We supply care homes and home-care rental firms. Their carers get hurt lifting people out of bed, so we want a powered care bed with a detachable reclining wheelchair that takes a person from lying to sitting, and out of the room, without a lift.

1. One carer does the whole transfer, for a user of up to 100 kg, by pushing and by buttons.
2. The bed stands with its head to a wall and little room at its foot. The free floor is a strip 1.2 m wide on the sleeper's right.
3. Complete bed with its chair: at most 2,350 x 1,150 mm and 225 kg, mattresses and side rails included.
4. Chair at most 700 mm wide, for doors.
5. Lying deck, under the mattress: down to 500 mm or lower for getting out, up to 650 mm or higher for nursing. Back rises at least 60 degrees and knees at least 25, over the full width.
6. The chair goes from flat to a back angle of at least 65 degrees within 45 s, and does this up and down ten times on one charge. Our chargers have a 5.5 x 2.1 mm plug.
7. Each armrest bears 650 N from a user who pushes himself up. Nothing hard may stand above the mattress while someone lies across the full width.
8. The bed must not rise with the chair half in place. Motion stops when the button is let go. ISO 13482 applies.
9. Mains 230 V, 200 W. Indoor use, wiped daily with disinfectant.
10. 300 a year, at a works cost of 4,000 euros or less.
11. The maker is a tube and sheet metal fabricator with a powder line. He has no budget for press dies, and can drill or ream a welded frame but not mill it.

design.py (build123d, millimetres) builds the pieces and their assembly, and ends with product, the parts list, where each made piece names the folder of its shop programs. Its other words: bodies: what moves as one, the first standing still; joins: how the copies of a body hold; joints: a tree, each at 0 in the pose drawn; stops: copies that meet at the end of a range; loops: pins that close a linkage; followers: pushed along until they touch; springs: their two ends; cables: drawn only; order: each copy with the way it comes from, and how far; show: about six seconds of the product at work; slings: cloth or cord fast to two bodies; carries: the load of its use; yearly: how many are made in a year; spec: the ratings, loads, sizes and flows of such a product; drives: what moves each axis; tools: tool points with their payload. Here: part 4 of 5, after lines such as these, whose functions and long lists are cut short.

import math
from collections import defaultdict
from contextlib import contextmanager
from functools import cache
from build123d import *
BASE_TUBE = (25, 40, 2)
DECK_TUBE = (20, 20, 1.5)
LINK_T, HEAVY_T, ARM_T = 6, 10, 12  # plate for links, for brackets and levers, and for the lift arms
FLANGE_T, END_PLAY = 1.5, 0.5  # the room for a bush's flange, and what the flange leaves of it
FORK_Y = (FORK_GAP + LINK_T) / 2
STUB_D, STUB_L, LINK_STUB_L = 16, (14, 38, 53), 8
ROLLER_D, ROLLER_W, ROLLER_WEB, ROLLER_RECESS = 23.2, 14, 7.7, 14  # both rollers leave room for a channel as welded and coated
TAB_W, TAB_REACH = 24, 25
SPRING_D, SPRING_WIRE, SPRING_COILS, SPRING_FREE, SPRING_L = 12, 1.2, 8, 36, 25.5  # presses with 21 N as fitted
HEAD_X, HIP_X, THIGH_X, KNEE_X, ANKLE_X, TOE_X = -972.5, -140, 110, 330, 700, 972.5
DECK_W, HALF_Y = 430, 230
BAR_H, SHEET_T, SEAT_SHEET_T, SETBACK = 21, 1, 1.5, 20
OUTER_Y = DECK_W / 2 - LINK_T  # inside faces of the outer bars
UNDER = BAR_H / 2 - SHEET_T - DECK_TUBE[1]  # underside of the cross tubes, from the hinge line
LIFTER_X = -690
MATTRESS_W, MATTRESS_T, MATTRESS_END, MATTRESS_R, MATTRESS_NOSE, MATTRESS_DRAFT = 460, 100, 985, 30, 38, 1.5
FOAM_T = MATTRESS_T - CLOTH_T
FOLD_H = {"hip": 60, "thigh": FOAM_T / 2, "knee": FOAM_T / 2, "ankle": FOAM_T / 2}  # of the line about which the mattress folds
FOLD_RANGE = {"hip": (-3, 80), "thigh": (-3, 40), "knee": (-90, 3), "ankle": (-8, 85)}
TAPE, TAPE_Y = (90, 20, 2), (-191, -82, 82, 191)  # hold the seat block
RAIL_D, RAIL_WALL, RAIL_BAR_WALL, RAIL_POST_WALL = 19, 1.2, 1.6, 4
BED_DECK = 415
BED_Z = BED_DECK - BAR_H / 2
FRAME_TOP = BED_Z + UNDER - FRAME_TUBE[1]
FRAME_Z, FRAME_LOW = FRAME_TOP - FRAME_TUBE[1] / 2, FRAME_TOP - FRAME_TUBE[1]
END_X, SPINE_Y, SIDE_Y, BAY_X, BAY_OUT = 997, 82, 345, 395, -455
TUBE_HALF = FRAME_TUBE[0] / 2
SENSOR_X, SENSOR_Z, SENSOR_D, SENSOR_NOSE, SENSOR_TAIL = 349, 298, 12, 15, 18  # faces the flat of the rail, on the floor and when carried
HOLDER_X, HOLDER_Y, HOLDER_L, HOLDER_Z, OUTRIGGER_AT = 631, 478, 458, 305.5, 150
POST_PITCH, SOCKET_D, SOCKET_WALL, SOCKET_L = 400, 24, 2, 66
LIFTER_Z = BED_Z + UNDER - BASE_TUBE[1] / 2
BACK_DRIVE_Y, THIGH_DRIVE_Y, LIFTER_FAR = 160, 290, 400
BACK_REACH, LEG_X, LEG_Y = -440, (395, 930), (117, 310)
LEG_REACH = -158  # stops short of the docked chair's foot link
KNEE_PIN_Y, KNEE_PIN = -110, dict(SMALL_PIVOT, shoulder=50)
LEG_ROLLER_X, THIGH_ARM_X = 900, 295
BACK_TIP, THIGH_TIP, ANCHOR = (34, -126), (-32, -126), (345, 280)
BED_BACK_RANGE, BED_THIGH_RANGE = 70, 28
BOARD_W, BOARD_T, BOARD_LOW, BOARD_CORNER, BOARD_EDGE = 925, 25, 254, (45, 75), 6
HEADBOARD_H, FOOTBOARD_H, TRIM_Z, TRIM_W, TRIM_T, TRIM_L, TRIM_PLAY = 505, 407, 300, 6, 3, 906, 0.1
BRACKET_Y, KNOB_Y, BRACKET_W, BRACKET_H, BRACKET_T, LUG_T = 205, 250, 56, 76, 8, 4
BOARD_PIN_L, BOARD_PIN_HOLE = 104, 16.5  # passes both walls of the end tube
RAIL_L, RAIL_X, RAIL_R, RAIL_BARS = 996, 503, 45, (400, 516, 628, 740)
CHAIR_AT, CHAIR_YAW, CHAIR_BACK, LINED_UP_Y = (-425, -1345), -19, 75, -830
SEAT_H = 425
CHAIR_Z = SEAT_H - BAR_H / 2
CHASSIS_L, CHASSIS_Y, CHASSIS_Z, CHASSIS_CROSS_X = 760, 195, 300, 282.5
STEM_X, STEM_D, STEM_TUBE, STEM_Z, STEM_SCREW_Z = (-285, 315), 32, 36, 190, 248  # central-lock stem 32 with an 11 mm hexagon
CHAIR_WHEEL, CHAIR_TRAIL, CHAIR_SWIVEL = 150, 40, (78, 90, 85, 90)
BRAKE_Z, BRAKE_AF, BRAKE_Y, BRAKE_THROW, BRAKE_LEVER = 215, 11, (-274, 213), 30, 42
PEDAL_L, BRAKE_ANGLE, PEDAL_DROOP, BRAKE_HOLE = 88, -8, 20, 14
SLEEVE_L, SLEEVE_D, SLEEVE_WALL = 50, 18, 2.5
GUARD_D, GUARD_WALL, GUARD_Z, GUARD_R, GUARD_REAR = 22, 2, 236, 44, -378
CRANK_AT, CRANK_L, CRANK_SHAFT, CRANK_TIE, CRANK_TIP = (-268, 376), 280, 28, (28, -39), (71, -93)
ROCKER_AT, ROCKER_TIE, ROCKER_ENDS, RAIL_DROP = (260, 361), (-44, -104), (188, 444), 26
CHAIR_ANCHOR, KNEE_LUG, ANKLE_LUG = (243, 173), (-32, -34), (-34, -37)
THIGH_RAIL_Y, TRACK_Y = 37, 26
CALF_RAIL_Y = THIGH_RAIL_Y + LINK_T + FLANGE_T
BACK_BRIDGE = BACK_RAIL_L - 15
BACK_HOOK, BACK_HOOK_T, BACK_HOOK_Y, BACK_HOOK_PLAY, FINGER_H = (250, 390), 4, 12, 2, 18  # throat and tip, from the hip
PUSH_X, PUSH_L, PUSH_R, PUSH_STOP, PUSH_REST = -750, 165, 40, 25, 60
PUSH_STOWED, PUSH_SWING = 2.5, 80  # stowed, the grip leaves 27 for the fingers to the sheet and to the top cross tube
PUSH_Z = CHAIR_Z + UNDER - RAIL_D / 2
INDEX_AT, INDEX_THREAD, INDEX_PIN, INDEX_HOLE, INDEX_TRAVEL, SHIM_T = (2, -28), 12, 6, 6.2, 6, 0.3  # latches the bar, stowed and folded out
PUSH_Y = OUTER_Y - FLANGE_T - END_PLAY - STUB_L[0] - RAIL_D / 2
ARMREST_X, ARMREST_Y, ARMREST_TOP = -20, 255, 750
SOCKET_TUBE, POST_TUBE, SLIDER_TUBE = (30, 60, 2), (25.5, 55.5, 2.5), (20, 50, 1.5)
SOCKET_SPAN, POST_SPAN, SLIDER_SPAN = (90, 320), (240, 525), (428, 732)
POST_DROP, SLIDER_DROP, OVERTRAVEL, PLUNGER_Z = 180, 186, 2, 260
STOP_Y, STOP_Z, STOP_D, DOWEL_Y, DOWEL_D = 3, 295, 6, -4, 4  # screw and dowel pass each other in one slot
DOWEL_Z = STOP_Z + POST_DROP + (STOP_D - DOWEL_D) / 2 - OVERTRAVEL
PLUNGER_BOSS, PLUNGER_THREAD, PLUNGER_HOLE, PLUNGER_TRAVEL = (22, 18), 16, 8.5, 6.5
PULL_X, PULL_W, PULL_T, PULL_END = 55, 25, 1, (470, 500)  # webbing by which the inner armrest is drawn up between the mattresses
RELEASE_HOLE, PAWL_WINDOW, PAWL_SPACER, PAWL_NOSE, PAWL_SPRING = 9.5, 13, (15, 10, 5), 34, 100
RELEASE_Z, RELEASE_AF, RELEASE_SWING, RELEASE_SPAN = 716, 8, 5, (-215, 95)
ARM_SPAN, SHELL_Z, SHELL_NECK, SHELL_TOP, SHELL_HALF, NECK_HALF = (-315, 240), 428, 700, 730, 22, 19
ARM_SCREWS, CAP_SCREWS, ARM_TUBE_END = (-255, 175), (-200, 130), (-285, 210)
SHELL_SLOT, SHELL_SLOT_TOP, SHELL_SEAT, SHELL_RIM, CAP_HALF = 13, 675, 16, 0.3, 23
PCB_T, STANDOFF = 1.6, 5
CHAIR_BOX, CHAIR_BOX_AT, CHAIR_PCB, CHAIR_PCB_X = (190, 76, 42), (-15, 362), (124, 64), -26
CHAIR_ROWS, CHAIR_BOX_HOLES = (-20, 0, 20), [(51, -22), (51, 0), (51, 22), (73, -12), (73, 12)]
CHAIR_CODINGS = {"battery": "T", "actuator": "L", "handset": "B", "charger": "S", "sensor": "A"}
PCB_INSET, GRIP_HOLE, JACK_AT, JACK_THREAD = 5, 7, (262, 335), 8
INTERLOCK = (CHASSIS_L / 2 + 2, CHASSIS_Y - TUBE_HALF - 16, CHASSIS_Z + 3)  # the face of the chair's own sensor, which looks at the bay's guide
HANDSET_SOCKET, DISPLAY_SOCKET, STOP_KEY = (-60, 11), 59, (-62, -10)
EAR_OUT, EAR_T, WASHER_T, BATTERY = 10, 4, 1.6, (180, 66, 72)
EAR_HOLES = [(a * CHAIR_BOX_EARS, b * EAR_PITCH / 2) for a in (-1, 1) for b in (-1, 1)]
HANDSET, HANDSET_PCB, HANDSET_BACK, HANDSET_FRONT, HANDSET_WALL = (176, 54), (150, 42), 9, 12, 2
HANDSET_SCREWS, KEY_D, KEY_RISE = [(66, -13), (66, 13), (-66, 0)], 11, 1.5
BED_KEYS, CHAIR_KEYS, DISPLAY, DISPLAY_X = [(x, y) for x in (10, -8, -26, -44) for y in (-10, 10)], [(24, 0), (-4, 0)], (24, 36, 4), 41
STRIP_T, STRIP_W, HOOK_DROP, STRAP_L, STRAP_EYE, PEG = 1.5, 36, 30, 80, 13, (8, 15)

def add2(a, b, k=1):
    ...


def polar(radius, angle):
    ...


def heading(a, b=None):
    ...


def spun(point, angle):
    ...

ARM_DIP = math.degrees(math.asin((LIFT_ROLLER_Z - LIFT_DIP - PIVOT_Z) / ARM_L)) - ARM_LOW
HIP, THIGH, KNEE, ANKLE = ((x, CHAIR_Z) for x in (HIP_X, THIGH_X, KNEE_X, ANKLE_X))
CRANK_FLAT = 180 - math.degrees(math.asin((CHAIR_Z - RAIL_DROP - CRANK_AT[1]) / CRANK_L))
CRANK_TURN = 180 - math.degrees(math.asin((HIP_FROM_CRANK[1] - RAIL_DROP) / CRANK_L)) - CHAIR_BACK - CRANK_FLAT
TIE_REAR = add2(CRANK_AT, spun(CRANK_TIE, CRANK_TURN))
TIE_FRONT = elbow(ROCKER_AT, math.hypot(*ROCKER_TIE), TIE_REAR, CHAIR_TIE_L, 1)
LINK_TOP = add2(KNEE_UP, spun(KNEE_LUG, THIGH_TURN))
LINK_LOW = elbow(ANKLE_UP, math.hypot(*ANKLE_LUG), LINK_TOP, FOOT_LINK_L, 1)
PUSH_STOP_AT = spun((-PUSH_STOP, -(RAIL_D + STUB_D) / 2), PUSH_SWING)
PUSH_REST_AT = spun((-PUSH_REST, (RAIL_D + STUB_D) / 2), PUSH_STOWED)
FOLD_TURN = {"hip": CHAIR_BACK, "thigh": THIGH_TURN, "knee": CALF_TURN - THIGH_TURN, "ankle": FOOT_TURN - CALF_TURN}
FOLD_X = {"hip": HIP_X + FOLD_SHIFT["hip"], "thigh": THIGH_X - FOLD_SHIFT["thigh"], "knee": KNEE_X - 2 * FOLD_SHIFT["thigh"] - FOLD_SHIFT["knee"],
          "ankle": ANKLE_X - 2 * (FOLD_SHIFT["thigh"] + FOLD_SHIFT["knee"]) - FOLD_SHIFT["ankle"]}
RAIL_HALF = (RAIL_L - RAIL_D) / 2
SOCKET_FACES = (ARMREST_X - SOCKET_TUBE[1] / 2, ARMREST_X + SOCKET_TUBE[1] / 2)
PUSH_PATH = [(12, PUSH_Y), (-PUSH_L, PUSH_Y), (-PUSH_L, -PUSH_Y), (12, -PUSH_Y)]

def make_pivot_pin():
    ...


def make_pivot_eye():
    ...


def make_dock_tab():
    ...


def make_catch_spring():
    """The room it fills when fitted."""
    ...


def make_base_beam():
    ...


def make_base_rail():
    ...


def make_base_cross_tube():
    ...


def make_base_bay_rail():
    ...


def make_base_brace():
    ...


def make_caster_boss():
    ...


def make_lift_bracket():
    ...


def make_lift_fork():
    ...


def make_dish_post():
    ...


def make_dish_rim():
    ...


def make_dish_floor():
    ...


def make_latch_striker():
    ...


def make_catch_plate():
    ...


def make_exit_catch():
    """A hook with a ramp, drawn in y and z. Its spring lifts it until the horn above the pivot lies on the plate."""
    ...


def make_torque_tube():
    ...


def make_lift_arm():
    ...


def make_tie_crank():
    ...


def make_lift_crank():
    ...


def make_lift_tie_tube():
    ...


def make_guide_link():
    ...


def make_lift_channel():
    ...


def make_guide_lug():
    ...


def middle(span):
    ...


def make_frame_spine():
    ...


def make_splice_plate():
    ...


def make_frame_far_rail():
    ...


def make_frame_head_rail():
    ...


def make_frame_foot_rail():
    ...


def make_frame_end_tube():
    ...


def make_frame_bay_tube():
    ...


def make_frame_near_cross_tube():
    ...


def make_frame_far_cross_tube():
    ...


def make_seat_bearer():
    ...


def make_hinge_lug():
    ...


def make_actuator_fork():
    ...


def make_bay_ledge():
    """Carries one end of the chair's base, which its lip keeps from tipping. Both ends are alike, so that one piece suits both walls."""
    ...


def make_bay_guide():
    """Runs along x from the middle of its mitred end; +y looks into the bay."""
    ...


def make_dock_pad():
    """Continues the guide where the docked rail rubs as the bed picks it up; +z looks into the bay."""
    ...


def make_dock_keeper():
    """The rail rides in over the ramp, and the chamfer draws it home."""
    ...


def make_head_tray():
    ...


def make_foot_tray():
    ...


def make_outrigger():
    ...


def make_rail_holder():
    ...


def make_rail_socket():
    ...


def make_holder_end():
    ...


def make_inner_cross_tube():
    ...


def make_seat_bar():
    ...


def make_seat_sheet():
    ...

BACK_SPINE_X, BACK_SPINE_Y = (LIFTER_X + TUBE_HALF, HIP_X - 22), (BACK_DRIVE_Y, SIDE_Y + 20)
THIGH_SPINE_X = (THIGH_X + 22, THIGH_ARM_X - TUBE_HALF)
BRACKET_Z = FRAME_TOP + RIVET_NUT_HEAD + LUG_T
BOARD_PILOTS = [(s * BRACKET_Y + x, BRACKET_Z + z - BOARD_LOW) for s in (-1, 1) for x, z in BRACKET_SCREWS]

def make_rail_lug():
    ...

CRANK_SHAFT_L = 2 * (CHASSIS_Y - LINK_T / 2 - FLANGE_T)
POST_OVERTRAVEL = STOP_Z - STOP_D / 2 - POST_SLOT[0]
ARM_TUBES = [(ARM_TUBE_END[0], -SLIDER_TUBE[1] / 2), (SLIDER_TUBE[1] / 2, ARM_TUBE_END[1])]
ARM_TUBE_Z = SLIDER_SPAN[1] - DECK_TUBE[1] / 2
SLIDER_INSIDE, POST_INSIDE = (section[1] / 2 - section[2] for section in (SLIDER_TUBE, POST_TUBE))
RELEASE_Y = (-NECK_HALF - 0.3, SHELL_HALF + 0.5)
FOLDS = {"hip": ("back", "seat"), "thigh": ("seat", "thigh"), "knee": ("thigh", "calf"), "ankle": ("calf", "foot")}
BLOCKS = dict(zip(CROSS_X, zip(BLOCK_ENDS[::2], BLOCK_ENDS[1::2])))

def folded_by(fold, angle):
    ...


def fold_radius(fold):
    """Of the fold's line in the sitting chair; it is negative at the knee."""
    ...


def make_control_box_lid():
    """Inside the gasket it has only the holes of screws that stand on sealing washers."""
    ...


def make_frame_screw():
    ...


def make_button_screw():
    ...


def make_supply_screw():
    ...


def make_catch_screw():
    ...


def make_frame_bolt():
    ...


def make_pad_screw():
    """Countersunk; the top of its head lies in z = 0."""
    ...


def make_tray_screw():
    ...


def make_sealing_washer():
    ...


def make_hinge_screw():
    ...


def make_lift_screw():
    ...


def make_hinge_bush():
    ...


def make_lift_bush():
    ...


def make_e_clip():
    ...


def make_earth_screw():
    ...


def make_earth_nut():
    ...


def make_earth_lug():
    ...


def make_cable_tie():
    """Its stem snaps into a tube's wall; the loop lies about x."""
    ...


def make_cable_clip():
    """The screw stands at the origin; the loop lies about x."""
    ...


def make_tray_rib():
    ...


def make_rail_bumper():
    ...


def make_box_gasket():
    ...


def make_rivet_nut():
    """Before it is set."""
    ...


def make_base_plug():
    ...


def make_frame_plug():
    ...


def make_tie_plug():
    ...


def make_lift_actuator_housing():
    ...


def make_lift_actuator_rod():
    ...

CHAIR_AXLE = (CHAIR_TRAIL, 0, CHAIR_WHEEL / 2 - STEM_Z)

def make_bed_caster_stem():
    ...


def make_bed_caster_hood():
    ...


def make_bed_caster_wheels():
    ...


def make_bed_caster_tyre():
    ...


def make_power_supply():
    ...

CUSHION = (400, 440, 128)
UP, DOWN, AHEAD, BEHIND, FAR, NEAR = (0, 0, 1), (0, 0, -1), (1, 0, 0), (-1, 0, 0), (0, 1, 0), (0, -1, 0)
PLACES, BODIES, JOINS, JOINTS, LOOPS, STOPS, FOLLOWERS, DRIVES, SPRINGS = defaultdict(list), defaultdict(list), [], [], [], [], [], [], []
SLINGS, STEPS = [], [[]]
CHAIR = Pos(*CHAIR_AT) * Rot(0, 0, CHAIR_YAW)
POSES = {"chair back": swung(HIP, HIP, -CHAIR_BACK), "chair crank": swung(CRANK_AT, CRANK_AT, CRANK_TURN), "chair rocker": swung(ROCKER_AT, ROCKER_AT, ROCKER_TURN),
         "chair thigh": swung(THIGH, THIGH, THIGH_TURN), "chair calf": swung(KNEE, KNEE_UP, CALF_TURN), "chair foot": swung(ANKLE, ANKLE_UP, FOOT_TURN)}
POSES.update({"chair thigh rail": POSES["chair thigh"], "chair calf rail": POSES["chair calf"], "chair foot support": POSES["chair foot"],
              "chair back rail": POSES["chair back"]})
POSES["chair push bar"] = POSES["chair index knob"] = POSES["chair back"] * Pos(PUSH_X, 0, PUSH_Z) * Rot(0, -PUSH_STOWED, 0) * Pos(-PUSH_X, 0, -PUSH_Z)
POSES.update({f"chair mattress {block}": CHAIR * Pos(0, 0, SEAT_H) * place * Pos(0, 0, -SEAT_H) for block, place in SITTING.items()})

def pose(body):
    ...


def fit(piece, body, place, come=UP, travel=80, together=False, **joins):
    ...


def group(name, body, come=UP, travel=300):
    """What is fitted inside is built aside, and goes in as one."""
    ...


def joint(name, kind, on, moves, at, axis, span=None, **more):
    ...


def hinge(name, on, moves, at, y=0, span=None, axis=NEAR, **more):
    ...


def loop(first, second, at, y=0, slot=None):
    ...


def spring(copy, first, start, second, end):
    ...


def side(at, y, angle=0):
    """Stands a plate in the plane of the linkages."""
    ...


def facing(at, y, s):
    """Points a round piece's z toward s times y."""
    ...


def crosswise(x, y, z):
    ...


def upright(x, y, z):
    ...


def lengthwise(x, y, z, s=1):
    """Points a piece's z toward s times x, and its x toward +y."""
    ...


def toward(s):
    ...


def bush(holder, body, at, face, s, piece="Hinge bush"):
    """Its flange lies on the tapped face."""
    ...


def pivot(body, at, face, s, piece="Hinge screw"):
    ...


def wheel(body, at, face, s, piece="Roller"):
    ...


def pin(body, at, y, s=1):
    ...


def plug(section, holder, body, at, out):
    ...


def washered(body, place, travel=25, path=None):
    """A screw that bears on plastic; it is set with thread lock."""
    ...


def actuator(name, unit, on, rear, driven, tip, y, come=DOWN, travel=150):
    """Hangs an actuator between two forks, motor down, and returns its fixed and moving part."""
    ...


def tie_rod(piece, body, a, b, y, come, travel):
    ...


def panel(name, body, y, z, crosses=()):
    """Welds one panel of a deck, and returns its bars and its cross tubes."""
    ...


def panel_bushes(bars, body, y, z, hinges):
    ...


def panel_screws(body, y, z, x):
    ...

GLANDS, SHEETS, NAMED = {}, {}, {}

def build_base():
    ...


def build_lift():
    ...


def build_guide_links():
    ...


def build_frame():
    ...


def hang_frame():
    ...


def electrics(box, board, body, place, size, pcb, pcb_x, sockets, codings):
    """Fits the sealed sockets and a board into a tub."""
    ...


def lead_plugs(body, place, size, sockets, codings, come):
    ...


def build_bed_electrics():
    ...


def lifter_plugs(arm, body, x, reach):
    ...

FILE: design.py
def build_bed_deck():
    frame, y, z = "upper frame", HALF_Y, BED_Z
    with group("bed back", "bed back", [(-70, 0, 0), (0, 0, 250)]):
        body = "bed back"
        bars, tubes = panel("back", body, y, z)
        arm = fit("Back lifter arm", body, crosswise(LIFTER_X, (BACK_REACH + LIFTER_FAR) / 2, LIFTER_Z), DOWN, weld=tubes[2])
        spines = [fit("Back lifter spine", body, Pos(middle(BACK_SPINE_X), at, LIFTER_Z), DOWN, weld=[arm, *tubes[:2]]) for at in BACK_SPINE_Y]
        for s in (-1, 1):
            fit("Back crank", body, side((HIP_X, z), BACK_DRIVE_Y + s * FORK_Y), toward(s), 10, weld=spines[0])
        panel_bushes(bars, body, y, z, [HIP_X])
        lifter_plugs(arm, body, LIFTER_X, BACK_REACH)
        for at, spine in zip(BACK_SPINE_Y, spines):
            plug(BASE_TUBE, spine, body, (BACK_SPINE_X[1], at, LIFTER_Z), AHEAD)
    panel_screws(frame, y, z, HIP_X)
    pin(body, (HIP_X, z), BACK_DRIVE_Y)
    hinge("bed back", frame, body, (HIP_X, z), y, [0, BED_BACK_RANGE], FAR)
    tip = add2((HIP_X, z), BACK_TIP)
    drive = actuator("bed back", "Back", frame, ANCHOR, body, tip, BACK_DRIVE_Y)
    pin(frame, ANCHOR, BACK_DRIVE_Y)
    pin(body, tip, BACK_DRIVE_Y)
    DRIVES.append({"joint": "bed back", "by": drive, "rated": 480, "peak": 580, "speed": 2.4, "brake": True})  # 6000 N at 5 mm/s on a lever of 80 to 130

    with group("bed thigh", "bed thigh", [(60, 0, 0), (0, 0, 250)]):
        body = "bed thigh"
        bars, tubes = panel("thigh", body, y, z)
        arm = fit("Leg lifter arm", body, crosswise(THIGH_ARM_X, (LEG_REACH + LIFTER_FAR) / 2, LIFTER_Z), DOWN, weld=tubes[1])
        spine = fit("Thigh lifter spine", body, Pos(middle(THIGH_SPINE_X), THIGH_DRIVE_Y, LIFTER_Z), DOWN, weld=[arm, tubes[0]])
        for s in (-1, 1):
            fit("Thigh crank", body, side((THIGH_X, z), THIGH_DRIVE_Y + s * FORK_Y), toward(s), 10, weld=spine)
        stub_at = (THIGH_ARM_X + TUBE_HALF + TAB_REACH, BED_Z + UNDER - TAB_W / 2 - 2)  # under the docked chair's knee
        fit("Roller tab", body, side(stub_at, KNEE_PIN_Y + HEAVY_T / 2, -90), AHEAD, weld=arm)
        pivot(body, stub_at, KNEE_PIN_Y, -1, "Knee pin")
        panel_bushes(bars, body, y, z, [THIGH_X, KNEE_X])
        lifter_plugs(arm, body, THIGH_ARM_X, LEG_REACH)
        plug(BASE_TUBE, spine, body, (THIGH_SPINE_X[0], THIGH_DRIVE_Y, LIFTER_Z), BEHIND)
    panel_screws(frame, y, z, THIGH_X)
    pin(body, (THIGH_X, z), THIGH_DRIVE_Y)
    hinge("bed thigh", frame, body, (THIGH_X, z), y, [0, BED_THIGH_RANGE])
    tip, rear = add2((THIGH_X, z), THIGH_TIP), (-ANCHOR[0], ANCHOR[1])
    drive = actuator("bed thigh", "Thigh", frame, rear, body, tip, THIGH_DRIVE_Y)
    pin(frame, rear, THIGH_DRIVE_Y, -1)
    pin(body, tip, THIGH_DRIVE_Y, -1)
    DRIVES.append({"joint": "bed thigh", "by": drive, "rated": 750, "peak": 900, "speed": 2.2, "brake": True})  # 6000 N at 5 mm/s on a lever of 126

    body, axle = "bed legs", (LEG_ROLLER_X, FRAME_TOP + ROLLER_D / 2)
    with group("bed legs", body):
        bars, tubes = panel("calf", body, y, z)
        rails = [fit("Leg lifter rail", body, Pos(middle(LEG_X), at, LIFTER_Z), DOWN, weld=tubes[1:]) for at in LEG_Y]
        arms = [fit("Leg lifter arm", body, crosswise(x, (LEG_REACH + LIFTER_FAR) / 2, LIFTER_Z), DOWN, weld=rails) for x in LEG_X]
        fit("Leg lifter rail", body, Pos(middle(LEG_X), LEG_REACH + TUBE_HALF + 4, LIFTER_Z), DOWN, weld=arms)
        for s, at, rail in zip((-1, 1), LEG_Y, rails):
            fit("Roller tab", body, side(axle, at + s * (TUBE_HALF + HEAVY_T / 2), 180), DOWN, weld=rail)
        rollers = [wheel(body, axle, at + s * (TUBE_HALF + HEAVY_T), s) for s, at in zip((-1, 1), LEG_Y)]
        for x, arm in zip(LEG_X, arms):
            lifter_plugs(arm, body, x, LEG_REACH)
    panel_screws(body, y, z, KNEE_X)
    hinge("bed knee", "bed thigh", body, (KNEE_X, z), y, [-45, 5])
    FOLLOWERS.append({"joint": "bed knee", "between": [rollers[1], "Frame far rail-1"], "toward": -1})
    # The foot panel is hinged at the ankle, but lies on the leg lifter and moves with it
    with group("bed foot", body):
        bars, tubes = panel("foot", body, y, z)
        panel_bushes(bars, body, y, z, [ANKLE_X])
    panel_screws(body, y, z, ANKLE_X)


def handset(owner, keys, body, place, hanger, at, come, **joins):
    """The front looks along the place's z, the cord leaves toward -x."""
    front = tuple((place * Pos(*UP)).position - place.position)
    back = tuple(-v for v in front)
    with group(f"{owner.lower()} handset", body, come):
        shell = fit(f"{owner} handset front", body, place)
        if owner == "Bed":
            fit("Display", body, place * Pos(DISPLAY_X, 0, HANDSET_FRONT - HANDSET_WALL), back, 30, glue=shell)
        with group(f"{owner.lower()} keypad", body, back, 30):
            board = fit(f"{owner} handset board", body, place)
            for x, y in keys:
                fit("Key switch", body, place * Pos(x, y, PCB_T), front, 20, solder=board)
            fit("Stop key", body, place * Pos(*STOP_KEY, PCB_T), front, 20, solder=board)
        fit("Cord grip", body, place * lengthwise(-HANDSET[0] / 2, 0, 0, -1), back, 30)
        fit(f"{owner} handset back", body, place * Rot(180, 0, 0), back, 30)
        fit(hanger, body, place * Pos(HANDSET_SCREWS[0][0], 0, -HANDSET_BACK) * at, back, 30, **joins)
        fit("Handset washer", body, place * Pos(*HANDSET_SCREWS[2], -HANDSET_BACK - 0.5), back, 22)
        for x, y in HANDSET_SCREWS:
            fit("Handset screw", body, place * Pos(x, y, -HANDSET_BACK - (STRIP_T if x > 0 else 0.5)) * Rot(180, 0, 0), back, 22)


def lay_mattress(owner, seat, y, z, panels):
    """Tapes hold the seat block. The other blocks hang on it by the rolls and the cover, and lie on their panels by their weight."""
    flat, deck = owner == "Bed", Pos(0, y, z)
    bodies = {block: f"{owner.lower()} mattress {'calf' if flat and block == 'foot' else block}" for block in BLOCKS} | {"seat": seat}
    sheets = {block: SHEETS[body, block] for block, body in zip(BLOCKS, panels)}
    tapes = [fit("Mattress tape", seat, deck * Pos(middle(BLOCKS["seat"]), at, SEAT_SHEET_T - SHEET_T), UP, 20, glue=sheets["seat"]) for at in TAPE_Y]
    with group(f"{owner.lower()} mattress", seat, UP, 400):
        foams, rolls, covers = {"back": fit("Back foam", bodies["back"], deck)}, {}, []
        for fold, (before, block) in FOLDS.items():
            turn = 0 if flat else FOLD_TURN[fold]
            sunk = min(0, fold_radius(fold) * (1 / math.cos(math.radians(turn / 2)) - 1))
            centre = deck * folded_by(fold, turn / 2) * side((FOLD_X[fold], FOAM_T / 2 + sunk), 0)
            rolls[fold] = fit("Fold roll", bodies[before], centre, AHEAD, 60, glue=foams[before])
            foams[block] = fit(f"{block.title()} foam", bodies[block], deck, AHEAD, 60, glue=rolls[fold])
        for fold, (before, block) in list(FOLDS.items())[: 4 - flat]:
            on, moves = (block, before) if fold == "hip" else (before, block)
            home = bodies[moves if flat or fold == "knee" else on]
            sewn = [cover for cover in covers[-1:] if cover in BODIES[bodies[on]]]
            covers.append(fit(f"{owner} {fold} cover", home, pose(home).inverse() * pose(seat) * deck, UP, 150, glue=[foams[on], foams[moves]], sew=sewn))
            SLINGS.append([covers[-1], bodies[on], bodies[moves]])
            name, drawn = f"{owner.lower()} mattress {fold}", 0 if flat else FOLD_TURN[fold]
            span = [angle - drawn for angle in FOLD_RANGE[fold]]
            hinge(name, bodies[on], bodies[moves], (FOLD_X[fold], z + FOLD_H[fold]), y, span, FAR if fold == "hip" else NEAR, flexes=rolls[fold])
            lying = [foams[moves], sheets[moves]] if fold != "knee" else [foams["foot"], "Foot frame-1"] if flat else [rolls["ankle"], sheets["foot"]]
            FOLLOWERS.append({"joint": name, "between": lying, "toward": -1})
    JOINS.extend([foams["seat"], tape, "glue"] for tape in tapes)
    return dict(zip(FOLDS, covers))


BOARD_FACE = END_X + STUB_D / 2 + BRACKET_T
BED_HANDSET = Plane((-BOARD_FACE - BOARD_T - 3 - STRIP_T - HANDSET_BACK, 350, BOARD_LOW + HEADBOARD_H - HANDSET_SCREWS[0][0] - HOOK_DROP), x_dir=UP, z_dir=BEHIND).location


def build_bed_fittings():
    body, face = "upper frame", BOARD_FACE
    for e, piece in ((-1, "Headboard"), (1, "Footboard")):
        place = Plane((e * face, 0, BOARD_LOW), x_dir=(0, e, 0), z_dir=(e, 0, 0)).location
        with group(piece.lower(), body, UP, 70):
            board = fit(piece, body, place)
            if e > 0:
                fit("Footboard trim", body, place * Pos(0, TRIM_Z, BOARD_T), AHEAD, 20, glue=board)
            for s in (-1, 1):
                with group(f"{piece.lower()} bracket {'far' if s > 0 else 'near'}", body, (-e, 0, 0), 30):
                    lug = fit("Board lug", body, Plane((e * END_X, s * BRACKET_Y, BRACKET_Z - LUG_T / 2), x_dir=(e, 0, 0), z_dir=(0, 0, e * s)).location)
                    back = fit("Board plate", body, Plane((e * (face - BRACKET_T / 2), s * BRACKET_Y, BRACKET_Z), x_dir=(0, e, 0), z_dir=(e, 0, 0)).location, weld=lug)
                    fit("Board pin", body, Pos(e * END_X, s * BRACKET_Y, FRAME_LOW - 4), DOWN, BOARD_PIN_L, weld=[lug, back])
            for y, z in BOARD_PILOTS:
                fit("Board screw", body, Plane((e * (face - BRACKET_T), y, BOARD_LOW + z), z_dir=(-e, 0, 0)).location, (-e, 0, 0), 25)
        for s in (-1, 1):
            fit("Hand screw", body, Pos(e * END_X, s * KNOB_Y, BRACKET_Z) * Rot(0, 0, 90), UP, 24)
    for e in (-1, 1):
        place = Pos(e * RAIL_X, HOLDER_Y, 0) * Rot(0, 0, 90 - 90 * e)
        with group(f"{'foot' if e > 0 else 'head'} side rail", body, UP, 100):
            bows = [fit("Rail bow", body, place * Rot(90, 0, 0))]
            bars = [fit("Rail bar", body, place * Pos(-RAIL_HALF, 0, z), (-e, 0, 0), 30, weld=bows) for z in RAIL_BARS[1:3]]
            feet = [place * Pos(HOLDER_X - RAIL_X + d * POST_PITCH / 2, 0, RAIL_BARS[0]) for d in (1, -1)]
            struts = [fit("Rail strut", body, foot * Plane((0, 0, 0), x_dir=UP, z_dir=AHEAD).location, (-e, 0, 0), RAIL_L, weld=bars[0]) for foot in feet]
            JOINS.append([struts[0], bows[0], "weld"])
            bows.append(fit("Rail bow", body, place * Rot(0, 0, 180) * Rot(90, 0, 0), (-e, 0, 0), RAIL_L / 2, weld=[*bows, *bars, struts[1]]))
            for foot, bow in zip(feet, bows):
                fit("Rail post", body, foot * Plane((0, 0, 0), x_dir=DOWN, z_dir=AHEAD).location, DOWN, 30, weld=bow, rests=NAMED["holders"][e, 1])
    handset("Bed", BED_KEYS, body, BED_HANDSET, "Handset hook", Plane((HOOK_DROP, 0, 0), x_dir=DOWN, z_dir=NEAR).location, UP, rests="Headboard-1")
    covers = lay_mattress("Bed", body, HALF_Y, BED_DECK, ["bed back", body, "bed thigh", "bed legs", "bed legs"])
    fit("Cushion", "bed mattress back", Pos(-MATTRESS_END + CUSHION[0] / 2 - 10, HALF_Y + 5, BED_DECK + MATTRESS_T + CUSHION[2] / 2 - 6), UP, 200, rests=covers["hip"])


def build_chassis():
    body = "chair"
    with group("chair base", body):
        rails = {-1: fit("Chassis rail", body, Pos(0, -CHASSIS_Y, CHASSIS_Z))}
        cross = fit("Chassis cross tube", body, crosswise(CHASSIS_CROSS_X, 0, CHASSIS_Z), weld=rails[-1])
        rails[1] = fit("Chassis rail", body, Pos(0, CHASSIS_Y, CHASSIS_Z), weld=cross)
        posts = {(x, s): fit("Caster post", body, Pos(x, s * CHASSIS_Y, STEM_Z), DOWN, weld=rails[s]) for x in STEM_X for s in (-1, 1)}
        stays = [fit("Guard stay", body, upright(STEM_X[0] - STEM_TUBE / 2, s * CHASSIS_Y, GUARD_Z), BEHIND, weld=posts[STEM_X[0], s]) for s in (-1, 1)]
        guard = fit("Rear guard", body, Pos(0, 0, GUARD_Z), DOWN, weld=stays)
        for s in (-1, 1):
            y = s * ARMREST_Y
            socket = NAMED["socket", s] = fit("Armrest socket", body, upright(ARMREST_X, y, middle(SOCKET_SPAN)), toward(s), weld=guard)
            front = fit("Front guard", body, Pos(0, y, GUARD_Z) * Rot(90 + 90 * s, 0, 0), toward(s), weld=[socket, posts[STEM_X[1], s]])
            fit("Guard gusset", body, side((SOCKET_FACES[1], GUARD_Z - GUARD_D / 2), y), DOWN, weld=[socket, front])
            fit("Short stub", body, upright(SOCKET_FACES[0], y + STOP_Y, STOP_Z), toward(s), weld=socket)
            fit("Plunger boss", body, Pos(SOCKET_FACES[1], y, PLUNGER_Z) * Rot(0, 90, 0), toward(s), weld=socket)
            fit("Chair fork", body, side(CHAIR_ANCHOR, s * FORK_Y), DOWN, weld=cross)
        fit("Charger tab", body, side(JACK_AT, -CHASSIS_Y), weld=rails[-1])
        fit("Interlock tab", body, lengthwise(INTERLOCK[0] - SENSOR_NOSE - LINK_T / 2, *INTERLOCK[1:]), weld=rails[1])
        brackets = {s: fit("Rocker bracket", body, side(ROCKER_AT, s * (FORK_Y + LINK_T + FLANGE_T)), weld=cross) for s in (-1, 1)}
        plates = {s: fit("Side plate", body, side((0, 0), s * CHASSIS_Y), weld=rails[s]) for s in (-1, 1)}
        with group("chair seat panel", body):
            bars, tubes = panel("seat", body, 0, CHAIR_Z, ["Inner cross tube", "Seat cross bar"])
            for s in (-1, 1):
                fit("Rail lug", body, side(HIP, s * (THIGH_RAIL_Y - FLANGE_T - LINK_T / 2), 180), BEHIND, weld=tubes[0])
                fit("Rail lug", body, side(THIGH, s * (THIGH_RAIL_Y - FLANGE_T - LINK_T / 2)), AHEAD, weld=tubes[1])
        JOINS.extend([a, b, "weld"] for a in tubes for b in plates.values())
    for s in (-1, 1):
        bush(plates[s], body, CRANK_AT, s * CRANK_SHAFT_L / 2, s, "Crank bush")
        bush(brackets[s], body, ROCKER_AT, s * (FORK_Y + LINK_T / 2), s, "Crank bush")
        for e in (-1, 1):
            plug(BASE_TUBE, rails[s], body, (e * CHASSIS_L / 2, s * CHASSIS_Y, CHASSIS_Z), (e, 0, 0))


def set_screw(body, hub):
    out = (hub * Pos(0, 20, 0)).position - hub.position
    fit("Set screw", body, hub * Pos(0, BRAKE_AF / 2 + 8, 0) * Rot(-90, 0, 0), [tuple(out), (0, -60, 0)])

def build_casters_and_brake():
    body, brakes = "chair", ("chair rear brake", "chair brake")
    ends = [add2((x, BRAKE_Z), polar(BRAKE_LEVER, BRAKE_ANGLE + 120)) for x in STEM_X]
    face = STEM_TUBE / 2 + 0.3 + HEAVY_T - CHASSIS_Y
    with group("brake linkage", body, DOWN, 150):
        rod = fit("Brake link", "chair brake link", side(ends[0], face + FLANGE_T + LINK_T / 2))
        for x, end, brake in zip(STEM_X, ends, brakes):
            bush(rod, "chair brake link", end, face, 1)
            lever = side((x, BRAKE_Z), face - HEAVY_T / 2, BRAKE_ANGLE + 120)
            fit("Brake lever", brake, lever, NEAR, 30)
            pivot(brake, end, face, 1)
            set_screw(brake, lever)
    for n, (x, brake) in enumerate(zip(STEM_X, brakes)):
        axis = (x, BRAKE_Z)
        for k, s in enumerate((-1, 1), 2 * n):
            at, hood, tyred = (x, s * CHASSIS_Y, STEM_Z), f"chair caster {k + 1}", f"chair wheel {k + 1}"
            POSES[hood] = POSES[tyred] = CHAIR * Pos(*at) * Rot(0, 0, CHAIR_SWIVEL[k])
            stem = fit("Chair caster stem", body, Pos(*at), DOWN, 90)
            cam = fit("Chair caster cam", brake, side(axis, s * CHASSIS_Y), together=True)
            fit("Chair caster hood", hood, Location(), together=True)
            fit("Chair caster wheel", tyred, side(CHAIR_AXLE[::2], 0), together=True)
            fit("Chair caster tyre", tyred, side(CHAIR_AXLE[::2], 0), together=True)
            fit("Button screw", body, Pos(x + STEM_TUBE / 2, s * CHASSIS_Y, STEM_SCREW_Z) * Rot(0, 90, 0), AHEAD, 20)
            joint(f"chair caster {k + 1} swivel", "hinge", body, hood, (0, 0, -18), UP)
            hinge(f"chair caster {k + 1} wheel", hood, tyred, CHAIR_AXLE[::2])
        fit("Brake shaft", brake, side(axis, BRAKE_Y[1], BRAKE_ANGLE), NEAR, 500)
        fit("Brake sleeve", brake, facing(axis, -CHASSIS_Y - STEM_TUBE / 2 - 0.3, -1), NEAR, 70)
        pedal = side(axis, -CHASSIS_Y - STEM_TUBE / 2 - 0.5 - SLEEVE_L - HEAVY_T / 2, BRAKE_ANGLE) * Rot(0, 180 * (n == 0), 0)
        with group(f"{brake} pedal", brake, NEAR, 60):
            arm = fit("Pedal arm", brake, pedal)
            fit("Pedal pad", brake, pedal * Rot(0, 0, -PEDAL_DROOP) * Rot(-90, 0, 0) * Pos(PEDAL_L, 0, -5), UP, 30, glue=arm)
            set_screw(brake, pedal)
    # Drawn released. The cams lock when the rear pedal is trodden, which stays in the open in the bay; treading the front one, or lifting the rear one, frees them.
    hinge("brake", body, "chair brake", (STEM_X[1], BRAKE_Z), CHASSIS_Y, [0, BRAKE_THROW], holds_by=[cam, stem])
    STOPS.extend({"joint": "brake", "at": at, "between": [cam, stem]} for at in (0, BRAKE_THROW))
    hinge("rear brake", body, "chair rear brake", (STEM_X[0], BRAKE_Z), CHASSIS_Y)
    hinge("brake link", "chair brake", "chair brake link", ends[1], face + 4)
    loop("chair rear brake", "chair brake link", ends[0], face + 4)


def chair_rail(name, start, half, bridge, channel_at=None, lug=None, bushes=()):
    """Two side plates, a bridge, the channels in which the rollers run, and lugs for the foot links."""
    body = f"chair {name.lower()}"
    plates = {-1: fit(f"{name} plate", body, side(start, -half - LINK_T / 2))}
    tie = fit("Wide bridge" if half == CALF_RAIL_Y else "Narrow bridge", body, crosswise(start[0] + bridge, 0, start[1] + UNDER - DECK_TUBE[1] / 2), weld=plates[-1])
    plates[1] = NAMED[name.split()[0].lower()] = fit(f"{name} plate", body, side(start, half + LINK_T / 2), FAR, weld=tie)
    for s in (-1, 1) if channel_at else ():
        place = facing((start[0] + channel_at, start[1] - RAIL_DROP), s * half, -s)
        fit("Short channel" if start == THIGH else "Long channel", body, place, DOWN, weld=plates[s])
    for s in (-1, 1) if lug else ():
        fit("Link stub", body, facing(lug, s * (half + LINK_T), s), toward(s), weld=plates[s])
    for at in bushes:
        for s in (-1, 1):
            bush(plates[s], body, at, s * (half - FLANGE_T), s)


def build_linkage():
    base, body = "chair", "chair crank"
    tip, half = add2(CRANK_AT, polar(CRANK_L, CRANK_FLAT)), STUB_L[1] / 2
    with group("back rail", "chair back rail", [(-60, 0, 0), (0, 0, 120)]):
        chair_rail("Back rail", HIP, THIGH_RAIL_Y, -BACK_BRIDGE, -332, None, [HIP])
    for s in (-1, 1):
        pivot(base, HIP, s * (THIGH_RAIL_Y - FLANGE_T), s)
    build_chair_back()
    with group("crank", "chair back", [(-191.5, 0, 0), (0, 0, -250)]):  # its rollers go in at the far ends of the channels
        shaft = fit("Crank shaft", body, facing(CRANK_AT, -CRANK_SHAFT_L / 2, 1))
        arm = fit("Crank arm", body, side(CRANK_AT, 0, CRANK_FLAT), FAR, 220, weld=shaft)
        for s in (-1, 1):
            fit("Crank plate", body, side(CRANK_AT, s * FORK_Y), toward(s), 200, weld=shaft)
        fit("Roller stub", body, facing(tip, -half, 1), FAR, weld=arm)
        for s in (-1, 1):
            wheel(body, tip, s * half, s)
    for s in (-1, 1):
        pivot(body, CRANK_AT, s * CRANK_SHAFT_L / 2, s, "Crank screw")
    hinge("crank", base, body, CRANK_AT, CHASSIS_Y)
    hinge("chair back", base, "chair back rail", HIP, THIGH_RAIL_Y, [-CHAIR_BACK, 0], FAR)
    loop("chair back rail", body, tip, TRACK_Y, AHEAD)

    body, ends = "chair rocker", [(x, CHAIR_Z - RAIL_DROP) for x in ROCKER_ENDS]
    face, links = THIGH_RAIL_Y + LINK_T + LINK_STUB_L, {-1: "chair near link", 1: "chair far link"}
    with group("leg linkage", base):
        bar_copy = fit("Rocker bar", body, Pos(middle(ROCKER_ENDS), 0, ends[0][1]))
        for s in (-1, 1):
            fit("Rocker cheek", body, side(ROCKER_AT, s * FORK_Y), toward(s), weld=bar_copy)
        for end, piece, length in zip(ends, ("Roller stub", "Wide roller stub"), STUB_L[1:]):
            fit(piece, body, facing(end, -length / 2, 1), weld=bar_copy)
        for end, length in zip(ends, STUB_L[1:]):
            for s in (-1, 1):
                wheel(body, end, s * length / 2, s, "Rocker roller")
        with group("thigh rail", "chair thigh rail", [(-55, 0, 0), (0, 0, 120)]):
            chair_rail("Thigh rail", THIGH, THIGH_RAIL_Y, 30, 101, add2(KNEE, KNEE_LUG), [THIGH])
        with group("calf rail", "chair calf rail", AHEAD, 220):
            chair_rail("Calf rail", KNEE, CALF_RAIL_Y, 302, 190, None, [KNEE, ANKLE])
        with group("foot support", "chair foot support", AHEAD, 150):
            chair_rail("Foot support", ANKLE, THIGH_RAIL_Y, 120, None, add2(ANKLE, ANKLE_LUG))
        for s in (-1, 1):
            pivot("chair thigh rail", KNEE, s * (THIGH_RAIL_Y + LINK_T), s)
            pivot("chair foot support", ANKLE, s * (THIGH_RAIL_Y + LINK_T), s)
        for s, link_body in links.items():
            with group(link_body, link_body, toward(s), 40):
                rod = fit("Foot link", link_body, side(LINK_TOP, s * (face + FLANGE_T + LINK_T / 2), heading(LINK_TOP, LINK_LOW)))
                for end in (LINK_TOP, LINK_LOW):
                    bush(rod, link_body, end, s * face, s)
            pivot("chair thigh rail", add2(KNEE, KNEE_LUG), s * face, s)
            pivot("chair foot support", add2(ANKLE, ANKLE_LUG), s * face, s)
    for s in (-1, 1):
        pivot(body, ROCKER_AT, s * (FORK_Y + LINK_T / 2), s, "Crank screw")
        pivot(base, THIGH, s * (THIGH_RAIL_Y - FLANGE_T), s)
    hinge("rocker", base, body, ROCKER_AT, FORK_Y)
    hinge("chair thigh", base, "chair thigh rail", THIGH, THIGH_RAIL_Y)
    hinge("chair calf", "chair thigh rail", "chair calf rail", KNEE, CALF_RAIL_Y)
    hinge("chair foot", "chair calf rail", "chair foot support", ANKLE, CALF_RAIL_Y)
    for s, link_body in links.items():
        hinge(link_body, "chair thigh rail", link_body, LINK_TOP, s * (face + 4))
        loop("chair foot support", link_body, LINK_LOW, s * (face + 4))
    loop("chair thigh rail", body, ends[0], TRACK_Y, AHEAD)
    loop("chair calf rail", body, ends[1], TRACK_Y + CALF_RAIL_Y - THIGH_RAIL_Y, AHEAD)

    tie_rod("Chair tie rod", "chair tie", TIE_REAR, TIE_FRONT, 0, DOWN, 250)
    pin("chair crank", add2(CRANK_AT, CRANK_TIE), 0)
    pin(body, add2(ROCKER_AT, ROCKER_TIE), 0)
    hinge("tie rod", "chair crank", "chair tie", TIE_REAR)
    loop(body, "chair tie", TIE_FRONT)
    drive = actuator("chair", "Chair", base, CHAIR_ANCHOR, "chair crank", add2(CRANK_AT, spun(CRANK_TIP, CRANK_TURN)), 0, [(-10, 0, -42), (34, 0, -10), (0, 0, -200)])
    pin(base, CHAIR_ANCHOR, 0)
    pin("chair crank", add2(CRANK_AT, CRANK_TIP), 0)
    DRIVES.append({"joint": "chair back", "by": drive, "rated": 450, "peak": 540, "speed": 2, "brake": True})  # 6000 N at 5 mm/s through the crank


CHAIR_BOX_PLACE = facing(CHAIR_BOX_AT, LINK_T / 2 - CHASSIS_Y, 1)


def build_chair_electrics():
    body, (x, z), face = "chair", CHAIR_BOX_AT, CHASSIS_Y + LINK_T / 2
    fit("Charging socket", body, facing(JACK_AT, -face, -1), NEAR, 20)
    fit("Dock sensor", body, lengthwise(INTERLOCK[0] - SENSOR_NOSE, *INTERLOCK[1:]), AHEAD, 30)
    fit("Chair box gasket", body, CHAIR_BOX_PLACE, [(0, 60, 0), (0, 0, -200)], glue="Side plate-1")
    with group("chair control box", body, [(0, 60, 0), (0, 0, -200)]):
        electrics("Chair control box", "Chair controller board", body, CHAIR_BOX_PLACE, CHAIR_BOX, CHAIR_PCB, CHAIR_PCB_X, CHAIR_BOX_HOLES, CHAIR_CODINGS)
    fit("Battery", body, facing(CHAIR_BOX_AT, face - LINK_T, -1), [(0, -20, 0), (0, 0, -200)])
    for s in (-1, 1):
        for dx, dz in EAR_HOLES:
            washered(body, facing((x + dx, z + dz), s * (face - LINK_T - EAR_T), -s), path=[(0, -100 * s, 0), (0, 0, -200)])
    lead_plugs(body, CHAIR_BOX_PLACE, CHAIR_BOX, CHAIR_BOX_HOLES, CHAIR_CODINGS, FAR)


PANEL_SWING = {"back": [-78, 3], "thigh": [-25, 12], "calf": [-5, 90], "foot": [-82, 5]}


def build_chair_back():
    body, z, at, bar_body = "chair back", CHAIR_Z, (PUSH_X, PUSH_Z), "chair push bar"
    with group("chair back", body):
        bars, tubes = panel("back", body, 0, z)
        fit("Outer cross tube", body, crosswise(HIP_X - BACK_BRIDGE, 0, z + UNDER + DECK_TUBE[1] / 2), DOWN, weld=bars)  # bears on the end of the back rail
        for s, holder in zip((-1, 1), bars):
            NAMED["push", s] = fit("Push bar bracket", body, side(at, s * (OUTER_Y + LINK_T / 2)), DOWN, weld=holder)
            rest = fit("Roller stub", body, facing(add2(at, PUSH_REST_AT), s * OUTER_Y, -s), DOWN, weld=holder)
            fit("Back hook", body, side(HIP, s * BACK_HOOK_Y), DOWN, weld=tubes[:2])
        stop = fit("Roller stub", body, facing(add2(at, PUSH_STOP_AT), OUTER_Y, -1), DOWN, weld=NAMED["push", 1])
        panel_bushes(bars, body, 0, z, [HIP_X])
        for s in (-1, 1):
            bush(NAMED["push", s], body, at, s * (OUTER_Y - FLANGE_T), s)
    panel_screws("chair", 0, z, HIP_X)
    hinge("chair back panel", "chair", body, HIP, 0, PANEL_SWING["back"], FAR)
    FOLLOWERS.append({"joint": "chair back panel", "between": [tubes[1], NAMED["back"]], "toward": -1})
    leg = PUSH_Y + RAIL_D / 2
    face = leg + STUB_L[0]
    with group("push bar", bar_body, [(-25, 0, -2), (0, 0, -100)]):
        handle = fit("Push bar", bar_body, Pos(PUSH_X, 0, PUSH_Z))
        stubs = [fit("Short stub", bar_body, facing(at, s * face, -s), toward(s), weld=handle) for s in (-1, 1)]
        fit("Index lug", bar_body, side(at, -leg - LINK_T / 2), NEAR, 30, weld=[handle, stubs[0]])
        for s in (-1, 1):
            fit("Round plug", bar_body, Pos(PUSH_X + PUSH_PATH[0][0], s * PUSH_Y, PUSH_Z) * Rot(0, 90, 0), AHEAD, 15, press=handle)
    for s in (-1, 1):
        fit("Shim", body, facing(at, s * (OUTER_Y - FLANGE_T + END_PLAY), -s), BEHIND, 30)
        fit("Wave washer", body, facing(at, s * face, s), BEHIND, 30)
        pivot(bar_body, at, s * face, s)
    x, z = add2(at, INDEX_AT)
    index = fit("Index body", bar_body, facing((x, z), -leg, 1), FAR, 30)
    knob = fit("Index knob", "chair index knob", facing((x, z), -leg, 1), together=True)
    joint("push bar latch", "slide", bar_body, "chair index knob", (x, -leg, z), FAR, [0, INDEX_TRAVEL], holds_by=[knob, index])
    swing = PUSH_SWING - PUSH_STOWED
    hinge("push bar", body, bar_body, at, OUTER_Y, [0, swing], after={"push bar latch": INDEX_TRAVEL}, holds_by=[knob, NAMED["push", -1]])
    STOPS.extend([{"joint": "push bar", "at": 0, "between": [handle, rest]}, {"joint": "push bar", "at": swing, "between": [handle, stop]}])


def build_chair_deck():
    z = CHAIR_Z
    for name, on, start, hinges, screwed in (("thigh", "chair", THIGH, [THIGH_X, KNEE_X], "chair"), ("calf", "chair thigh", KNEE, [], "chair calf"), ("foot", "chair calf", ANKLE, [ANKLE_X], "chair calf")):
        body = f"chair {name}"
        with group(f"{body} panel", body, UP, 150):
            bars, tubes = panel(name, body, 0, z)
            panel_bushes(bars, body, 0, z, hinges)
        panel_screws(screwed, 0, z, start[0])
        hinge(f"{body} panel", on, body, start, 0, PANEL_SWING[name])
        FOLLOWERS.append({"joint": f"{body} panel", "between": [tubes[-1], NAMED[name]], "toward": -1})


PEG_AT = (ARMREST_X + ARM_SCREWS[1], -ARMREST_Y - SHELL_SEAT - PEG[1] + 4, ARM_TUBE_Z)
HANDSET_HANGS = STRAP_L + (STRAP_EYE - PEG[0]) / 2 + HANDSET_SCREWS[0][0]
CHAIR_HANDSET = Plane((PEG_AT[0], PEG_AT[1] - HANDSET_BACK, PEG_AT[2] - HANDSET_HANGS), x_dir=UP, z_dir=NEAR).location


def build_armrest(s, name):
    x, y = ARMREST_X, s * ARMREST_Y
    post, rest, release, latch = (f"chair {name} {part}" for part in ("post", "armrest", "release", "plunger"))
    inner = SLIDER_TUBE[1] / 2 - 0.5
    with group(f"{name} armrest", rest, UP, 150):
        slider = fit("Armrest slider", rest, upright(x, y, middle(SLIDER_SPAN)))
        for piece, span in zip(("Rear arm tube", "Front arm tube"), ARM_TUBES):
            fit(piece, rest, Pos(x + middle(span), y, ARM_TUBE_Z), weld=slider)
        tube_copy = fit("Armrest post", post, upright(x, y, middle(POST_SPAN)), DOWN, 100)
        dowel = fit("Stop dowel", rest, upright(x + inner, y + DOWEL_Y, DOWEL_Z), BEHIND, 60, press=slider)
        for d, piece in ((-1, "Left armrest shell"), (1, "Right armrest shell")):
            fit(piece, rest, side((x, 0), y), toward(d), 40)
            for at in ARM_SCREWS:
                seat = facing((x + at, ARM_TUBE_Z), y + d * SHELL_SEAT, d)
                if (at, s, d) == (ARM_SCREWS[1], -1, -1):  # this screw carries the peg for the handset
                    NAMED["peg"] = fit("Peg sleeve", rest, seat, NEAR, 25)
                    fit("Large washer", rest, seat * Pos(0, 0, PEG[1]), NEAR, 25)
                    fit("Peg screw", rest, seat * Pos(0, 0, PEG[1] + 1), NEAR, 40)
                else:
                    fit("Frame screw", rest, seat, toward(d), 25)
        seat = (x - SLIDER_INSIDE, y, RELEASE_Z - PAWL_SPRING)
        with group(f"{name} pawl", release, [(SLIDER_INSIDE - 0.5 - PAWL_NOSE, 0, 0), (0, 0, 230)]):
            pawl = fit("Armrest pawl", release, side((x, RELEASE_Z), y))
            for d in (-1, 1):
                fit("Pawl spacer", release, facing((x, RELEASE_Z), y + d * LINK_T / 2, d), toward(d), 20, weld=pawl)
            coil_copy = fit("Catch spring", rest, lengthwise(*seat), BEHIND, 30)
        spring(coil_copy, rest, seat, release, (seat[0] + SPRING_L, *seat[1:]))
        with group(f"{name} release", release, toward(s), 50):
            shaft = fit("Release shaft", release, facing((x, RELEASE_Z), y + s * RELEASE_Y[0], s))
            fit("Release bar", release, side((x, RELEASE_Z), y + s * (RELEASE_Y[1] + 2)), toward(s), weld=shaft)
        fit("Large washer", release, facing((x, RELEASE_Z), y + s * RELEASE_Y[0], -s), toward(-s), 15)
        fit("Small screw", release, facing((x, RELEASE_Z), y + s * (RELEASE_Y[0] - 1), -s), toward(-s), 15)
        if s > 0:
            NAMED["pull"] = fit("Pull strap", rest, lengthwise(x + PULL_X, y, 0, -1) * Rot(0, 0, 180), UP, 30)
            fit("Large washer", rest, Pos(x + PULL_X, y, SLIDER_SPAN[1] + PULL_T), UP, 15)
            fit("Frame screw", rest, Pos(x + PULL_X, y, SLIDER_SPAN[1] + PULL_T + 1), UP, 25)
        cap = fit("Armrest cap", rest, Pos(x, y, SHELL_TOP))
        if s < 0:  # in sight beside the mattress when the armrest is lowered
            fit("Warning label", rest, Pos(x, y, ARMREST_TOP), UP, 20, glue=cap)
        for at in CAP_SCREWS:
            fit("Cap screw", rest, Pos(x + at, y, SLIDER_SPAN[1] - DECK_TUBE[1]) * Rot(180, 0, 0), DOWN, 320)
    stop = fit("Stop screw", "chair", upright(SOCKET_FACES[0] - STUB_L[0], y + STOP_Y, STOP_Z), BEHIND, 25)
    place = Pos(SOCKET_FACES[1], y, PLUNGER_Z) * Rot(0, 90, 0)
    plunger = fit("Plunger body", "chair", place, AHEAD, 30)
    nose = fit("Plunger pin", latch, place, together=True)
    # The pin's shank carries the post. The foot of the lowered slider pushes it back to its cone, and the post sinks on past that: the hand stays on the cap.
    joint(f"{name} plunger", "slide", "chair", latch, (SOCKET_FACES[1], y, PLUNGER_Z), AHEAD, [0, PLUNGER_TRAVEL], holds_by=[nose, plunger])
    FOLLOWERS.append({"joint": f"{name} plunger", "between": [nose, tube_copy, slider], "toward": -1})
    joint(f"{name} post", "slide", "chair", post, (x, y, STOP_Z), DOWN, [-POST_OVERTRAVEL, POST_DROP], after={f"{name} release": RELEASE_SWING, f"{name} armrest": SLIDER_DROP}, holds_by=[nose, tube_copy])
    # At the top the sprung pawl holds the armrest; a hand guides it only on the way down
    joint(f"{name} armrest", "slide", post, rest, (x, y, DOWEL_Z), DOWN, [-OVERTRAVEL, SLIDER_DROP], after={f"{name} release": RELEASE_SWING}, holds_by="hand")
    hinge(f"{name} release", rest, release, (x, RELEASE_Z), y, [0, RELEASE_SWING], FAR)
    for moved, pair, ends in (("post", [stop, tube_copy], (-POST_OVERTRAVEL, POST_DROP)), ("armrest", [dowel, tube_copy], (-OVERTRAVEL, SLIDER_DROP)), ("release", [pawl, slider], (0, RELEASE_SWING))):
        STOPS.extend({"joint": f"{name} {moved}", "at": at, "between": pair} for at in ends)
    NAMED["post", s] = tube_copy


def build_chair_fittings():
    covers = lay_mattress("Chair", "chair", 0, SEAT_H, ["chair back", "chair", "chair thigh", "chair calf", "chair foot"])
    # The strap's other end has a hook tab on the cover's side. With the armrest down, its bight lies within reach between the mattresses.
    JOINS.append([NAMED["pull"], covers["thigh"], "glue"])
    SLINGS.append([NAMED["pull"], "chair inner armrest", "chair"])
    lifted = [(0, 0, (STRAP_EYE - PEG[0]) / 2), (0, -40, 0)]
    # The strap hangs on the peg by its eye, and is lifted off over the washer
    handset("Chair", CHAIR_KEYS, "chair outer armrest", CHAIR_HANDSET, "Handset strap", Pos(0, 0, -STRIP_T / 2), lifted, linked=NAMED["peg"])
    FOLLOWERS.append({"joint": "exit catch", "between": [NAMED["catch"], NAMED["post", 1]], "toward": -1})


def build_chair():
    build_chassis()
    build_chair_electrics()
    build_linkage()
    build_casters_and_brake()
    build_chair_deck()
    build_armrest(-1, "outer")
    build_armrest(1, "inner")
    build_chair_fittings()


build_base()
build_lift()
build_guide_links()
with group("upper frame and deck", "base", UP, 400):
    build_frame()
    build_bed_electrics()
    build_bed_deck()
hang_frame()
build_bed_fittings()
MAINS_PLUG = (-800, 480, 19.75)
fit("Mains plug", "base", facing(MAINS_PLUG[::2], MAINS_PLUG[1], -1), FAR, 100)
with group("wheelchair", "base", NEAR, 300):
    build_chair()

# Swung about this point, the chair stands square before the bay; from there it is pushed in.
SWING_CHORD = add2((0, LINED_UP_Y), CHAIR_AT, -1)
SWING_AT = add2(add2(CHAIR_AT, SWING_CHORD, 0.5), spun(SWING_CHORD, 90), 0.5 / math.tan(math.radians(-CHAIR_YAW / 2)))
DOCK_TRAVEL = -HALF_Y - LINED_UP_Y
UNLATCHED, LOWERED, SUNK = ({f"{arm} {part}": value for arm in ("inner", "outer")} for part, value in (("release", RELEASE_SWING), ("armrest", SLIDER_DROP), ("post", POST_DROP)))
TRAILING = {f"chair caster {k} swivel": 270 - swivel for k, swivel in enumerate(CHAIR_SWIVEL, 1)}
ROLLED = {f"chair caster {k} wheel": math.degrees(2 * DOCK_TRAVEL / CHAIR_WHEEL) for k in (1, 2, 3, 4)}
FLAT = {"chair back": -CHAIR_BACK}
# The chair rolls freely on its casters and is steered in by hand; once docked it rises with the frame, on the two ledges
JOINTS.insert(0, {"name": "docking", "type": "turn-slide", "on": "base", "moves": "chair", "at": [*SWING_AT, 0], "axis": FAR, "about": UP, "range": {"slide": [0, DOCK_TRAVEL], "turn": [CHAIR_YAW, -CHAIR_YAW]},
                  "after": {"bed height": ARM_DIP, **FLAT, **UNLATCHED, **LOWERED, **SUNK, "docking.turn": -CHAIR_YAW}, "comes_out": True})


def copies(name, piece):
    return [place * piece for place in PLACES[name]]


if __name__ == "__main__":
    assembly = Compound(children=[
        *copies("Base beam", make_base_beam()),  # Base beam
        *copies("Base rail", make_base_rail()),  # Base rail
        *copies("Base bay rail", make_base_bay_rail()),  # Base bay rail
        *copies("Base brace", make_base_brace()),  # Base brace
        *copies("Dish post", make_dish_post()),  # Dish post
        *copies("Base cross tube", make_base_cross_tube()),  # Base cross tube
        *copies("Lift fork", make_lift_fork()),  # Lift fork
        *copies("Lift bracket", make_lift_bracket()),  # Lift bracket
        *copies("Caster boss", make_caster_boss()),  # Caster boss
        *copies("Dish rim", make_dish_rim()),  # Dish rim
        *copies("Latch striker", make_latch_striker()),  # Latch striker
        *copies("Dish floor", make_dish_floor()),  # Dish floor
        *copies("Lift bush", make_lift_bush()),  # Lift bush
        *copies("Catch plate", make_catch_plate()),  # Catch plate
        *copies("Catch lug", make_rail_lug()),  # Catch lug
        *copies("Catch screw", make_catch_screw()),  # Catch screw
        *copies("Exit catch", make_exit_catch()),  # Exit catch
        *copies("Hinge bush", make_hinge_bush()),  # Hinge bush
        *copies("Catch spring", make_catch_spring()),  # Catch spring
        *copies("Hinge screw", make_hinge_screw()),  # Hinge screw
        *copies("Cable tie", make_cable_tie()),  # Cable tie
        *copies("Base plug", make_base_plug()),  # Base plug
        *copies("Bed caster stem", make_bed_caster_stem()),  # Bed caster stem
        *copies("Bed caster hood", make_bed_caster_hood()),  # Bed caster hood
        *copies("Bed caster wheels", make_bed_caster_wheels()),  # Bed caster wheels
        *copies("Bed caster tyre", make_bed_caster_tyre()),  # Bed caster tyre
        *copies("Torque tube", make_torque_tube()),  # Torque tube
        *copies("Tie crank", make_tie_crank()),  # Tie crank
        *copies("Lift crank", make_lift_crank()),  # Lift crank
        *copies("Lift arm", make_lift_arm()),  # Lift arm
        *copies("Lift screw", make_lift_screw()),  # Lift screw
        *copies("Cable clip", make_cable_clip()),  # Cable clip
        *copies("Button screw", make_button_screw()),  # Button screw
        *copies("Lift tie tube", make_lift_tie_tube()),  # Lift tie tube
        *copies("Pivot eye", make_pivot_eye()),  # Pivot eye
        *copies("Tie plug", make_tie_plug()),  # Tie plug
        *copies("Pivot pin", make_pivot_pin()),  # Pivot pin
        *copies("E clip", make_e_clip()),  # E clip
        *copies("Lift actuator housing", make_lift_actuator_housing()),  # Lift actuator housing
        *copies("Lift actuator rod", make_lift_actuator_rod()),  # Lift actuator rod
        *copies("Guide link", make_guide_link()),  # Guide link
        *copies("Frame spine", make_frame_spine()),  # Frame spine
        *copies("Frame end tube", make_frame_end_tube()),  # Frame end tube
        *copies("Frame far rail", make_frame_far_rail()),  # Frame far rail
        *copies("Splice plate", make_splice_plate()),  # Splice plate
        *copies("Frame bay tube", make_frame_bay_tube()),  # Frame bay tube
        *copies("Frame head rail", make_frame_head_rail()),  # Frame head rail
        *copies("Frame foot rail", make_frame_foot_rail()),  # Frame foot rail
        *copies("Frame far cross tube", make_frame_far_cross_tube()),  # Frame far cross tube
        *copies("Frame near cross tube", make_frame_near_cross_tube()),  # Frame near cross tube
        *copies("Guide lug", make_guide_lug()),  # Guide lug
        *copies("Actuator fork", make_actuator_fork()),  # Actuator fork
        *copies("Lift channel", make_lift_channel()),  # Lift channel
        *copies("Outrigger", make_outrigger()),  # Outrigger
        *copies("Rail holder", make_rail_holder()),  # Rail holder
        *copies("Rail socket", make_rail_socket()),  # Rail socket
        *copies("Holder end", make_holder_end()),  # Holder end
        *copies("Bay ledge", make_bay_ledge()),  # Bay ledge
        *copies("Bay guide", make_bay_guide()),  # Bay guide
        *copies("Dock tab", make_dock_tab()),  # Dock tab
        *copies("Latch lug", make_rail_lug()),  # Latch lug
        *copies("Dock keeper", make_dock_keeper()),  # Dock keeper
        *copies("Seat bearer", make_seat_bearer()),  # Seat bearer
        *copies("Hinge lug", make_hinge_lug()),  # Hinge lug
        *copies("Seat bar", make_seat_bar()),  # Seat bar
        *copies("Inner cross tube", make_inner_cross_tube()),  # Inner cross tube
        *copies("Seat sheet", make_seat_sheet()),  # Seat sheet
        *copies("Rivet nut", make_rivet_nut()),  # Rivet nut
        *copies("Frame bolt", make_frame_bolt()),  # Frame bolt
        *copies("Frame plug", make_frame_plug()),  # Frame plug
        *copies("Head tray", make_head_tray()),  # Head tray
        *copies("Tray screw", make_tray_screw()),  # Tray screw
        *copies("Frame screw", make_frame_screw()),  # Frame screw
        *copies("Tray rib", make_tray_rib()),  # Tray rib
        *copies("Rail bumper", make_rail_bumper()),  # Rail bumper
        *copies("Dock pad", make_dock_pad()),  # Dock pad

        *copies("Pad screw", make_pad_screw()),  # Pad screw
        *copies("Foot tray", make_foot_tray()),  # Foot tray
        *copies("Control box lid", make_control_box_lid()),  # Control box lid
        *copies("Box gasket", make_box_gasket()),  # Box gasket
        *copies("Power supply", make_power_supply()),  # Power supply
        *copies("Sealing washer", make_sealing_washer()),  # Sealing washer
        *copies("Supply screw", make_supply_screw()),  # Supply screw
        *copies("Earth screw", make_earth_screw()),  # Earth screw
        *copies("Earth lug", make_earth_lug()),  # Earth lug
        *copies("Earth nut", make_earth_nut()),  # Earth nut
